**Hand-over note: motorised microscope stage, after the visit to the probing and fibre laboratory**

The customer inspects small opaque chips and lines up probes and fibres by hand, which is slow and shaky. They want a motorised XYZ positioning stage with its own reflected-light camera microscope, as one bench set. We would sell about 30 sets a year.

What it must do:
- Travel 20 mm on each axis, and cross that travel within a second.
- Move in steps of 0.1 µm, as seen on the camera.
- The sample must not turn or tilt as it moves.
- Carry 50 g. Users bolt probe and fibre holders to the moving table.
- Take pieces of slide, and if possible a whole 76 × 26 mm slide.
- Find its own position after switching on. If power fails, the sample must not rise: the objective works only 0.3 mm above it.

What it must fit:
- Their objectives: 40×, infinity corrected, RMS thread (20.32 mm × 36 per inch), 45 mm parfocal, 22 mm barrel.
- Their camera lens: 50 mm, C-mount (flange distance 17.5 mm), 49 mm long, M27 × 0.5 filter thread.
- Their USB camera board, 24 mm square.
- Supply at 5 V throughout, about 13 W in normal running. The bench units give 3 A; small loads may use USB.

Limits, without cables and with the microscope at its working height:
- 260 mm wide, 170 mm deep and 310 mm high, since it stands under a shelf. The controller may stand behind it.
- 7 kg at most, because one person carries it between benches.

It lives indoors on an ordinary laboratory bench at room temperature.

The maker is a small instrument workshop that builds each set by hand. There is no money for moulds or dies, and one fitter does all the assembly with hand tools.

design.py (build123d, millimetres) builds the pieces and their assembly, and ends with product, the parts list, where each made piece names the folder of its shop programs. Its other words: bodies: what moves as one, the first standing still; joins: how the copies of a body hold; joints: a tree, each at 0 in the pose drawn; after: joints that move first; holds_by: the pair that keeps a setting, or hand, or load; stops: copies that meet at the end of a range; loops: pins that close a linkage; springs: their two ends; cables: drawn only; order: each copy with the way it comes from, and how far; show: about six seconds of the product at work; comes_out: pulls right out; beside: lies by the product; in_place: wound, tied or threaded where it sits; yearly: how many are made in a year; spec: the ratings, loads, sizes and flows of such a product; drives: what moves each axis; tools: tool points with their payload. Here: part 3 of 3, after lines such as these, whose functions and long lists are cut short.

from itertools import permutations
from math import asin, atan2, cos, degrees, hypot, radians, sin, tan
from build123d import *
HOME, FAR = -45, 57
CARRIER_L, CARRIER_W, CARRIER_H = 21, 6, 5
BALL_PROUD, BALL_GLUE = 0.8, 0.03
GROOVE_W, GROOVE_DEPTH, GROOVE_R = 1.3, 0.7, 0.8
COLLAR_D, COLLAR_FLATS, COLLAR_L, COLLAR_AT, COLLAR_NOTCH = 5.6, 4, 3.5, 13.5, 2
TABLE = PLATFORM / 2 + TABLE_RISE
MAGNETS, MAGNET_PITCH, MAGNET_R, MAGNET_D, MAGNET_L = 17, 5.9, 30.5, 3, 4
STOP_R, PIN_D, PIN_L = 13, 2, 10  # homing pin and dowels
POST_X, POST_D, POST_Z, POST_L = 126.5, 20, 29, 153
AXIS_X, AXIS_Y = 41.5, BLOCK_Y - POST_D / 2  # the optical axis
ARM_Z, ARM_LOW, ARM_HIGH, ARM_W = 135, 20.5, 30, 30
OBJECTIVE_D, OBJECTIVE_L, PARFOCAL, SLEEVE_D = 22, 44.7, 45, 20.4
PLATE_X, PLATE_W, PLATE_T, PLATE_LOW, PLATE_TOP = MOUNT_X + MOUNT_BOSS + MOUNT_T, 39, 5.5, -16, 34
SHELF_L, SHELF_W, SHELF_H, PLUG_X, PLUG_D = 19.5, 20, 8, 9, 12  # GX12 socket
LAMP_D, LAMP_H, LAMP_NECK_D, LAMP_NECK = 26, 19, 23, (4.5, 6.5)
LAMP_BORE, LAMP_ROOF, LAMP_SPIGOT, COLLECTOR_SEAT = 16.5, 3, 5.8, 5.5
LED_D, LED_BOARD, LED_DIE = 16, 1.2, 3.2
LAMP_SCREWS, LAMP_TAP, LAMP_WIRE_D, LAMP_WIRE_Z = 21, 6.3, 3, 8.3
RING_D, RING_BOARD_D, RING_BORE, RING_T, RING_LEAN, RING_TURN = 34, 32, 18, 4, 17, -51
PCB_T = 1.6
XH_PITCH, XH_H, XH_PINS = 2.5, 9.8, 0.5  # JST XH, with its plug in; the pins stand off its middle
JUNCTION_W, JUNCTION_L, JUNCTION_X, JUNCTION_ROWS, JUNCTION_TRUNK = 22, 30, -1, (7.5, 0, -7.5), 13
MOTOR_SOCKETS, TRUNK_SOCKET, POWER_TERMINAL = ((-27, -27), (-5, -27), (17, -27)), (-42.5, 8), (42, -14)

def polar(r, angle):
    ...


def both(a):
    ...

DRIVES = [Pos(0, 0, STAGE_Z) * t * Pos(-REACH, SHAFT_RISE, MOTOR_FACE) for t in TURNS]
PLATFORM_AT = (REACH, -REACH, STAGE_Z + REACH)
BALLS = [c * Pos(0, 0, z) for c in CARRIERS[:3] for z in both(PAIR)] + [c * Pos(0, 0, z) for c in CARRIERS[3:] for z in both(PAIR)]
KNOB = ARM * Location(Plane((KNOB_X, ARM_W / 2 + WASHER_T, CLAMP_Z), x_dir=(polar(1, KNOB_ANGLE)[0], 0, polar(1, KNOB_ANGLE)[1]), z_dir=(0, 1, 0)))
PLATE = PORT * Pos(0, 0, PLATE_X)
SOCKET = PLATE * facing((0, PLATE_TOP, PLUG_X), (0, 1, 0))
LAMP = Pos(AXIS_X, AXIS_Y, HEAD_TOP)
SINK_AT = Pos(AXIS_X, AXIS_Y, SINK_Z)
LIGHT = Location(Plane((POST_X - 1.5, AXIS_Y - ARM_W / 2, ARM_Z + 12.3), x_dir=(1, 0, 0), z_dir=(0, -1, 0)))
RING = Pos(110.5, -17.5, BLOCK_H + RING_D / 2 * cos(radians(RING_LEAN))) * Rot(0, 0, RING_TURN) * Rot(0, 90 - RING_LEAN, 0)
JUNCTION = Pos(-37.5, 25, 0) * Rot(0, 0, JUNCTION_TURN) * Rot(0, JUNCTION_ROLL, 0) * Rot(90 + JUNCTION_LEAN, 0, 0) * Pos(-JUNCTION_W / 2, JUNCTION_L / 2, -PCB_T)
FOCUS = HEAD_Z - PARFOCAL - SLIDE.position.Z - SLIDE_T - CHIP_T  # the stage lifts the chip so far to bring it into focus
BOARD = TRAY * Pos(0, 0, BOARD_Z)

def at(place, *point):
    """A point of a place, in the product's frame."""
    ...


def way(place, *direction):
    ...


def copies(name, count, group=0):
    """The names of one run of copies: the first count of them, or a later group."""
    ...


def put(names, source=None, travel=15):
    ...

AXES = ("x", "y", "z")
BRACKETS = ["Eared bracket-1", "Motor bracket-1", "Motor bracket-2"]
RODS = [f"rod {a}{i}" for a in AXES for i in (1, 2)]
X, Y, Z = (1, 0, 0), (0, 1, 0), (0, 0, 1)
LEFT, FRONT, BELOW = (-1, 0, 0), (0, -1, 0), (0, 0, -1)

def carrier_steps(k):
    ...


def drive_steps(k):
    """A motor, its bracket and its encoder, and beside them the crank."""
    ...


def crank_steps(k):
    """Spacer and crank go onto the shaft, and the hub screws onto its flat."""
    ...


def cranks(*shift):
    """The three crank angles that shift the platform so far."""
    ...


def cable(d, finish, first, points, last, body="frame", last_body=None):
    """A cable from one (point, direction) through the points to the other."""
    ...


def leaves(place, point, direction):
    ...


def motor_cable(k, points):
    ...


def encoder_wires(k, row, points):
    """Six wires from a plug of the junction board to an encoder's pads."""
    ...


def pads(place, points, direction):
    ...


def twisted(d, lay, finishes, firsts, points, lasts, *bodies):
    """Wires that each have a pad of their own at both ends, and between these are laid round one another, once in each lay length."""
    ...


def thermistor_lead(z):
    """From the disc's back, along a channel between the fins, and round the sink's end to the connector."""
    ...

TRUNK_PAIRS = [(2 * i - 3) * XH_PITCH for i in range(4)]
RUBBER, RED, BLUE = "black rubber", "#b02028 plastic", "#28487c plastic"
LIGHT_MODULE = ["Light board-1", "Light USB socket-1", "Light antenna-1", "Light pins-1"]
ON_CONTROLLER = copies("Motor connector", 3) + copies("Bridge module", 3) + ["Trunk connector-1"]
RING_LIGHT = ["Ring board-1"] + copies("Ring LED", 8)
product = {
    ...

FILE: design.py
    "joins": [
        *[[c, "Base-1", "press"] for c in copies("Base insert", 12)],
        *[[c, "Block-1", "press"] for c in copies("Stand dowel", 2)],
        *[[c, "Stage foot-1", "press"] for c in copies("Stand dowel", 2, 1) + copies("Foot dowel", 2)],
        *[[c, "Base-1", "glue"] for c in copies("Dowel", 6)],
        *[[c, BRACKETS[k], "press"] for k in range(3) for c in copies("Encoder insert", 2, k)],
        *[[f"Motor plug-{k}", f"Motor socket-{k}", "press"] for k in (1, 2, 3)],
        *[[c, f"Crank-{k + 1}", "press"] for k in range(3) for c in copies("Carrier insert", 2, k)],
        *[[c, f"Crank-{k + 1}", "glue"] for k in range(3) for c in copies("Magnet", MAGNETS, k) + [f"Stop pin-{k + 1}", f"Hub nut-{k + 1}"]],
        *[[c, "Platform-1", "press"] for c in copies("Carrier insert", 6, 1)],
        *[[c, f"Ball carrier-{k + 1}", "glue"] for k in range(6) for c in copies("Ball", 2, k)],
        *[[f"Collar-{i + 1}", f"Rod-{i % 6 + 1}", "glue"] for i in range(12)],
        ["Slide-1", "Platform-1", "rests"], ["Sample chip-1", "Slide-1", "rests"],
        ["Post-1", "Saddle-1", "clamp"], ["Objective-1", "Arm-1", "clamp"], ["Clamp bolt-1", "Wing knob-1", "glue"], ["Clamp nut-1", "Arm-1", "glue"], ["Nose nut-1", "Arm-1", "glue"],
        ["Objective ring-1", "Housing cap-1", "glue"], ["Lamp barrel-1", "Housing cap-2", "glue"], ["Filter ring-1", "Lens flange-1", "glue"], ["Mount ring-1", "Camera mount-1", "glue"],
        ["Port tape-1", "Housing front-1", "glue"], ["Port tape-1", "Housing back-1", "glue"], ["Beam splitter-1", "Housing back-1", "glue"],
        *[[c, "Camera mount-1", "press"] for c in copies("Mount insert", 3)],
        ["Collector lens-1", "Lamp barrel-1", "glue"], ["Lamp LED-1", "Lamp barrel-1", "glue"], ["Lamp grommet-1", "Lamp barrel-1", "press"],
        *[[c, "Heat sink-1", "glue"] for c in ("Lamp resistor-1", "Lamp connector-1", "Thermistor-1")],
        ["Light board-1", "Arm-1", "glue"], ["Ring board-1", "Ring holder-1", "glue"],
        *[[c, "Junction board-1", "solder"] for c in copies("Encoder connector", 3)],
        *[[c, "Controller board-1", "solder"] for c in ON_CONTROLLER],
    ],
    "joints": [
        # The cranks home from any pose, Z first, which goes down and away from the objective. As under any microscope, Z can lift the sample into the objective:
        # whoever sets the arm sets the controller's upper limit for Z
        *[{"name": a, "type": "hinge", "on": "frame", "moves": f"crank {a}", "at": at(DRIVES[k]), "axis": way(DRIVES[k], *BELOW), "range": [HOME, FAR]} for k, a in enumerate(AXES)],
        *[{"name": f"{rod} ball", "type": "ball", "on": f"crank {AXES[i // 2]}", "moves": rod, "at": at(BALLS[i]), "axis": way(BALLS[i], *X)} for i, rod in enumerate(RODS)],
        {"name": "platform ball", "type": "ball", "on": RODS[0], "moves": "platform", "at": at(BALLS[6]), "axis": way(BALLS[0], *X)},
        {"name": "focus", "type": "slide", "on": "frame", "moves": "microscope", "at": [POST_X, AXIS_Y, ARM_Z], "axis": list(Z), "range": [-round(FOCUS + PARFOCAL - OBJECTIVE_L, 1), POST_Z + POST_L - ARM_Z], "after": {"knob": 360},
         "holds_by": ["Arm-1", "Post-1"], "comes_out": True},
        {"name": "knob", "type": "screw", "on": "microscope", "moves": "knob", "at": at(KNOB), "axis": list(Y), "pitch": 1, "range": [0, 7 * 360], "comes_out": True},
    ],
    "loops": [{"between": [RODS[i], "platform"], "type": "ball", "at": at(BALLS[i + 6]), "axis": way(BALLS[i], *X)} for i in range(1, 6)],
    "stops": [{"joint": a, "at": end, "between": [f"Stop pin-{k + 1}", BRACKETS[k]]} for k, a in enumerate(AXES) for end in (HOME, FAR)],
    "springs": [{"copy": f"Band-{i + 1}", "from": [f"crank {AXES[i // 2]}" if i < 6 else "platform", at(b, -BALL_PROUD - CARRIER_W + GROOVE_DEPTH, 0, 0)], "to": [RODS[i % 6], at(b, COLLAR_AT + COLLAR_L, 0, 0)]}
                for i, b in enumerate(BALLS)],
    "drives": [{"joint": a, "by": [f"Motor stator-{k + 1}", f"Motor rotor-{k + 1}"], "rated": 0.23, "peak": 0.28, "speed": 180} for k, a in enumerate(AXES)],  # at 0.77 A and at 0.94 A
    "tools": [{"on": "Platform-1", "at": [*PLATFORM_AT[:2], PLATFORM_AT[2] + TABLE], "payload_kg": 0.05}],

    # Supply and signals
    #   5 V, 3 A from a bench supply: red and black pair to the controller's terminal, then a 3 A fuse and a P-FET against swapped leads
    #   5 V, 1.8 A behind the stop switch, which cuts all three drives: three TB6612 bridges, good for 1 A a phase, and a four-core cable from each
    #     to its motor. A phase carries a sine of 0.77 A, or 0.94 A at the peak (2.7 A in all); coil and bridge, 5 ohm, hold it under 1 A at full duty,
    #     and a watchdog and a pull-down switch the bridges off if the Pico hangs. The Pico reads this rail: after a stop, or above 5.5 V, the bridges
    #     stay off until a new command. No brakes, no fans: switched off, the detent torque holds the slide, and a full payload may sink, away from
    #     the objective, to the Z stop
    #   3.3 V, 0.1 A from a regulator that the supply, before the switch, and USB each feed through a diode: the Pico, which takes its G-code over USB;
    #     the bridges' logic; with the SPI bus, a trunk of four two-core leads to the junction board, and six wires from there to each MT6835 encoder
    #   5 V, 0.3 A from USB: the lamp's lead, through 6.8 ohm to the LED; two more cores reach the sink's thermistor
    #   5 V, 0.2 A from USB: the camera, through the GX12 plug
    #   5 V, 0.3 A from USB, when it is plugged in: the ESP32 module, and the LED ring on its twisted lead
    "cables": [
        motor_cable(0, [(-42, 19, 42), (-44, 6, 36), (-49, -6, 42), (-58, -9, 53), (-69, 1, 58), (-75, 21, 52), (-77, 37, 50), (-71, 53, 46), (-52, 88, 30), (-30, 108, 27), (10, 108, 27), (53, 90, 33), (76, 75, 42)]),
        motor_cable(1, [(-5, 80, 56), (-24, 75, 66), (-44, 63, 67), (-56, 62, 62), (-61, 65, 52), (-60, 68, 42), (-52, 75, 30), (-46, 89, 18), (-28, 108, 15), (10, 108, 15), (72, 93, 31), (98, 77, 42)]),
        motor_cable(2, [(-31, 33, 38), (-43, 36, 38), (-54, 33.5, 38), (-64, 35, 37), (-71, 43, 36), (-70, 54, 33), (-55, 91, 23), (-27, 112, 21), (11, 116, 21), (60, 101, 32), (99, 87, 41), (120, 75, 43)]),
        *twisted(2, 500, [RUBBER] * 4, pads(JUNCTION, [(x, JUNCTION_TRUNK, 0) for x in TRUNK_PAIRS], (-0.3, -0.4, -0.85)),
                 [(-47, 30, 21), (-59, 33, 17.5), (-66.5, 37, 25), (-65, 43, 37), (-64.5, 47, 45), (-59.5, 51, 53), (-50, 56, 59), (-38, 66, 59), (-20, 90, 54), (10, 106, 44), (45, 108, 42), (66, 108, 41)],
                 pads(BOARD, [(TRUNK_SOCKET[0], TRUNK_SOCKET[1] + y, XH_H) for y in TRUNK_PAIRS], BELOW)),
        *encoder_wires(0, 0, [(-43, 6, 14), (-36, 5, 6), (-33, 2, 15), (-37.5, -3, 28), (-41.5, -8.5, 38)]),
        *encoder_wires(1, 1, [(-45, 6, 14), (-40, 3.5, 21), (-38, 10, 33), (-36, 22, 44), (-35, 34, 56), (-37, 40, 78)]),
        *encoder_wires(2, 2, [(-44, 8, 5), (-35, 10, 4), (-33.5, 9, 18), (-34, 13, 35), (-33, 27, 44), (-20, 33, 40.5), (3, 34, 35.5)]),
        *twisted(2, 110, (RED, RUBBER), pads(BOARD, [(POWER_TERMINAL[0] + 4, POWER_TERMINAL[1] + y, 4) for y in both(5.08)], X),
                 [(200, 92, 7), (240, 92, 3), (283, 82, 3), (345, 64, 3), (382, 47, 6), (400, 21, 5)], pads(Pos(442, -23, 2.4) * Rot(0, 0, -45), [(0, y, 0) for y in both(4)], X)),
        cable(6.3, RUBBER, leaves(SOCKET, (0, 0, 16), Z), [(136, AXIS_Y, 275)], ((149, AXIS_Y, 298), (0.55, 0, 0.83)), "microscope"),
        cable(3.4, RUBBER, leaves(SINK_AT, (30.5, -3, -4), X), [(92, -42, 261), (112, -43, 270)], ((139, -43, 298), (0.6, 0, 0.8)), "microscope"),
        *[cable(0.9, colour, leaves(LAMP, (3.5, 4 * s, LAMP_H - LAMP_ROOF - LED_BOARD), BELOW),
                [at(LAMP, 4.4, 2.4 * s, LAMP_WIRE_Z + 2.2), *[at(LAMP, x, 0.55 * s, LAMP_WIRE_Z) for x in (8, 11, 13.5)], *on], end, "microscope") for colour, s, on, end in (
            (RED, -1, [at(SINK_AT, 16.5, -2.3, -9.7), at(SINK_AT, 16.3, -6, -6.8)], leaves(SINK_AT, (14, -9, -2.5), (-0.4, -0.4, 0.8))), (BLUE, 1, [], leaves(SINK_AT, (23.5, -2, -4), X)))],
        cable(0.9, RED, leaves(SINK_AT, (31, -9, -2.5), X), [at(SINK_AT, 34.8, -5.2, -1.5)], leaves(SINK_AT, (30.5, -1.2, -1.2), LEFT), "microscope"),
        thermistor_lead(5), thermistor_lead(7),
        *twisted(0.5, 12, ("white plastic", RUBBER) * 2, pads(SOCKET, [(*polar(2, 90 * i), 0.5 - SHELF_H) for i in range(4)], BELOW),
                 [(135.5, -38, 229), (141, -41, 227.5), (144, -46, 225), (140, -51, 219), (135, -53, 212)], pads(PLATE, [(-11, 1.25 * (i - 1.5), PLATE_T + 3.5) for i in range(4)], X), "microscope"),
        *twisted(1, 16, [RUBBER] * 3, pads(LIGHT, [(-6.3, y, PCB_T) for y in (-6, -3.5, -1)], (-0.85, 0.15, 0.5)),
                 [(112, -55.5, 145), (106.5, -55, 150), (101.5, -54.5, 158.5), (99, -51, 167.5), (102.5, -40, 168.7), (108, -24, 167), (114, -10, 163), (116, -6, 145), (115, -8.5, 127), (115, -9.5, 114), (112.5, -12, 103)],
                 pads(RING, [(*polar(RING_BOARD_D / 2, 180 + a), RING_T - PCB_T / 2) for a in (-6, 0, 6)], X), "microscope", "frame"),
    ],
    "order": [
        put("Block-1"), put(copies("Stand dowel", 2), Y, 10), put("Tie bar-1", Y), put(copies("Bar screw", 2), Y, 25), put("Pedestal-1", LEFT), put(copies("Pedestal screw", 2), LEFT, 30),
        *[step for k in range(3) for step in drive_steps(k)],
        {"group": "foot", "steps": [put("Stage foot-1"), put(copies("Stand dowel", 2, 1), Y, 10), put(copies("Foot dowel", 2), X, 8)]},
        {"group": "stage", "steps": [
            put("Base-1"),
            *[put(copies("Base insert", 4, k) + copies("Dowel", 2, k), way(DRIVES[k], *Z), 8) for k in range(3)],
            *[step for k, a in enumerate(AXES) for step in (put(f"@drive {a}", way(DRIVES[k], *Z), 70), put(copies("Base screw", 4, k), way(DRIVES[k], *Z)))],
            {"put": ["@foot"], "path": [[-PIN_L / 2 - 0.2, 0, 0], [0, 0, -45]]}, put(copies("Base screw", 2, 6), X),
            *crank_steps(0), *crank_steps(2)]},
        put("@stage", FRONT, 80), put(copies("Foot screw", 2), Y, 25), put(copies("Base screw", 2, 7), Z),
        *crank_steps(1),  # its fan covers the riser's screws
        *[{"group": rod, "steps": [put(f"Rod-{i + 1}"), put(f"Collar-{i + 1}", way(BALLS[i], *LEFT), 20), put(f"Collar-{i + 7}", way(BALLS[i], *X), 20)]} for i, rod in enumerate(RODS)],
        *[put(f"@{rod}", way(BALLS[i], *X), 10) for i, rod in enumerate(RODS)],
        {"put": copies("Band", 6), "in_place": "threaded"},  # each over its carrier's free end into the groove, then stretched over the collar
        {"group": "platform", "steps": [put("Platform-1"), *carrier_steps(3), *carrier_steps(4), *carrier_steps(5)]},
        put("@platform", (1, -1, 1), 30),
        {"put": copies("Band", 6, 1), "in_place": "threaded"},
        put("Slide-1", Z), put("Sample chip-1", Z),
        put("Post-1", FRONT), put("Saddle-1", FRONT, 30), put(["Slotted saddle screw-1", "Saddle screw-1"], FRONT, 25),
        {"group": "knob", "steps": [put("Wing knob-1"), put("Clamp bolt-1", Y, 40), put("Clamp washer-1", FRONT, 35)]},
        {"group": "arm", "steps": [put("Arm-1"), put(["Clamp nut-1", "Nose nut-1"], BELOW, 25), put("@knob", Y, 35), put(LIGHT_MODULE, FRONT)]},
        put("@arm", Z, 55),
        {"group": "lamp", "steps": [
            put("Lamp barrel-1"), put("Lamp LED-1", BELOW, 20), put("Lamp grommet-1", X, 6), put("Collector lens-1", BELOW), put("Heat sink-1", Z), put(copies("Sink screw", 2), Z),
            put(["Lamp resistor-1", "Lamp connector-1"], BELOW), put("Thermistor-1", LEFT)]},
        {"group": "camera", "steps": [
            put("Camera mount-1"), put(copies("Mount insert", 3), X, 6), put("Camera plate-1", X), put(copies("Plate screw", 3), X),
            put("Camera board-1", X), put(copies("Camera screw", 4), X), put("Panel nut-1", X, 22), put(["Camera socket-1", "Camera plug-1"], Z)]},
        {"group": "head", "steps": [
            put("Housing back-1"), put("Beam splitter-1", FRONT), put("Housing front-1", FRONT), put("Housing cap-1", BELOW), put(copies("Cap screw", 4), BELOW),
            put("Housing cap-2", Z), put(copies("Cap screw", 4, 1), Z), put("Objective ring-1", BELOW), put(["Objective-1", "Objective glass-1"], BELOW),
            put("Lens flange-1", X), put(copies("Flange screw", 4), X), put("Filter ring-1", X), put(["Lens-1", "Lens glass-1"], X),
            put("Mount ring-1", X), put("@camera", X),  # the ring is screwed home first, so that the camera can be glued on upright
            put("@lamp", Z), put("Port tape-1", LEFT)]},
        {"group": "nose screw", "steps": [put("Nose screw-1"), put("Nose washer-1", FRONT, 18)]},
        put("@head", Z, 40), put("@nose screw", Y, 25),
        {"group": "ring light", "steps": [put("Ring holder-1"), put(RING_LIGHT, way(RING, *Z))]},
        put("@ring light", Y, 30),
        {"group": "junction", "steps": [put("Junction board-1"), put(copies("Encoder connector", 3), way(JUNCTION, *Z))]},
        put("@junction", LEFT, 40),
        {"group": "controller", "steps": [
            put("Controller tray-1"), put("Controller board-1", Z), put(ON_CONTROLLER, Z), put(copies("Tray screw", 4), Z)]},
        put("@controller", Z, 30),
    ],
    "show": [
        {"move": {"z": HOME}, "seconds": 0.6},  # down to its stop, clear of the objective
        {"move": {"x": HOME, "y": HOME}, "seconds": 0.6},  # all three at home
        {"move": cranks(0, 0, -5), "seconds": 0.5},
        {"move": cranks(0, 0, FOCUS), "seconds": 0.5},  # up into focus
        *[{"move": cranks(*polar(r, angle), FOCUS), "seconds": 0.24, "steady": True}  # out, once round the slide in the focal plane, and back
          for r, angle in ((4.5, 0), *[(9, 30 * i) for i in range(13)], (4.5, 0), (0, 0))],
        {"move": cranks(0, 0, 0), "seconds": 0.4},
    ],
    "beside": ["Controller tray-1"],
    "spec": {"volts": 5, "watts": 13, "grams": 6100},
}
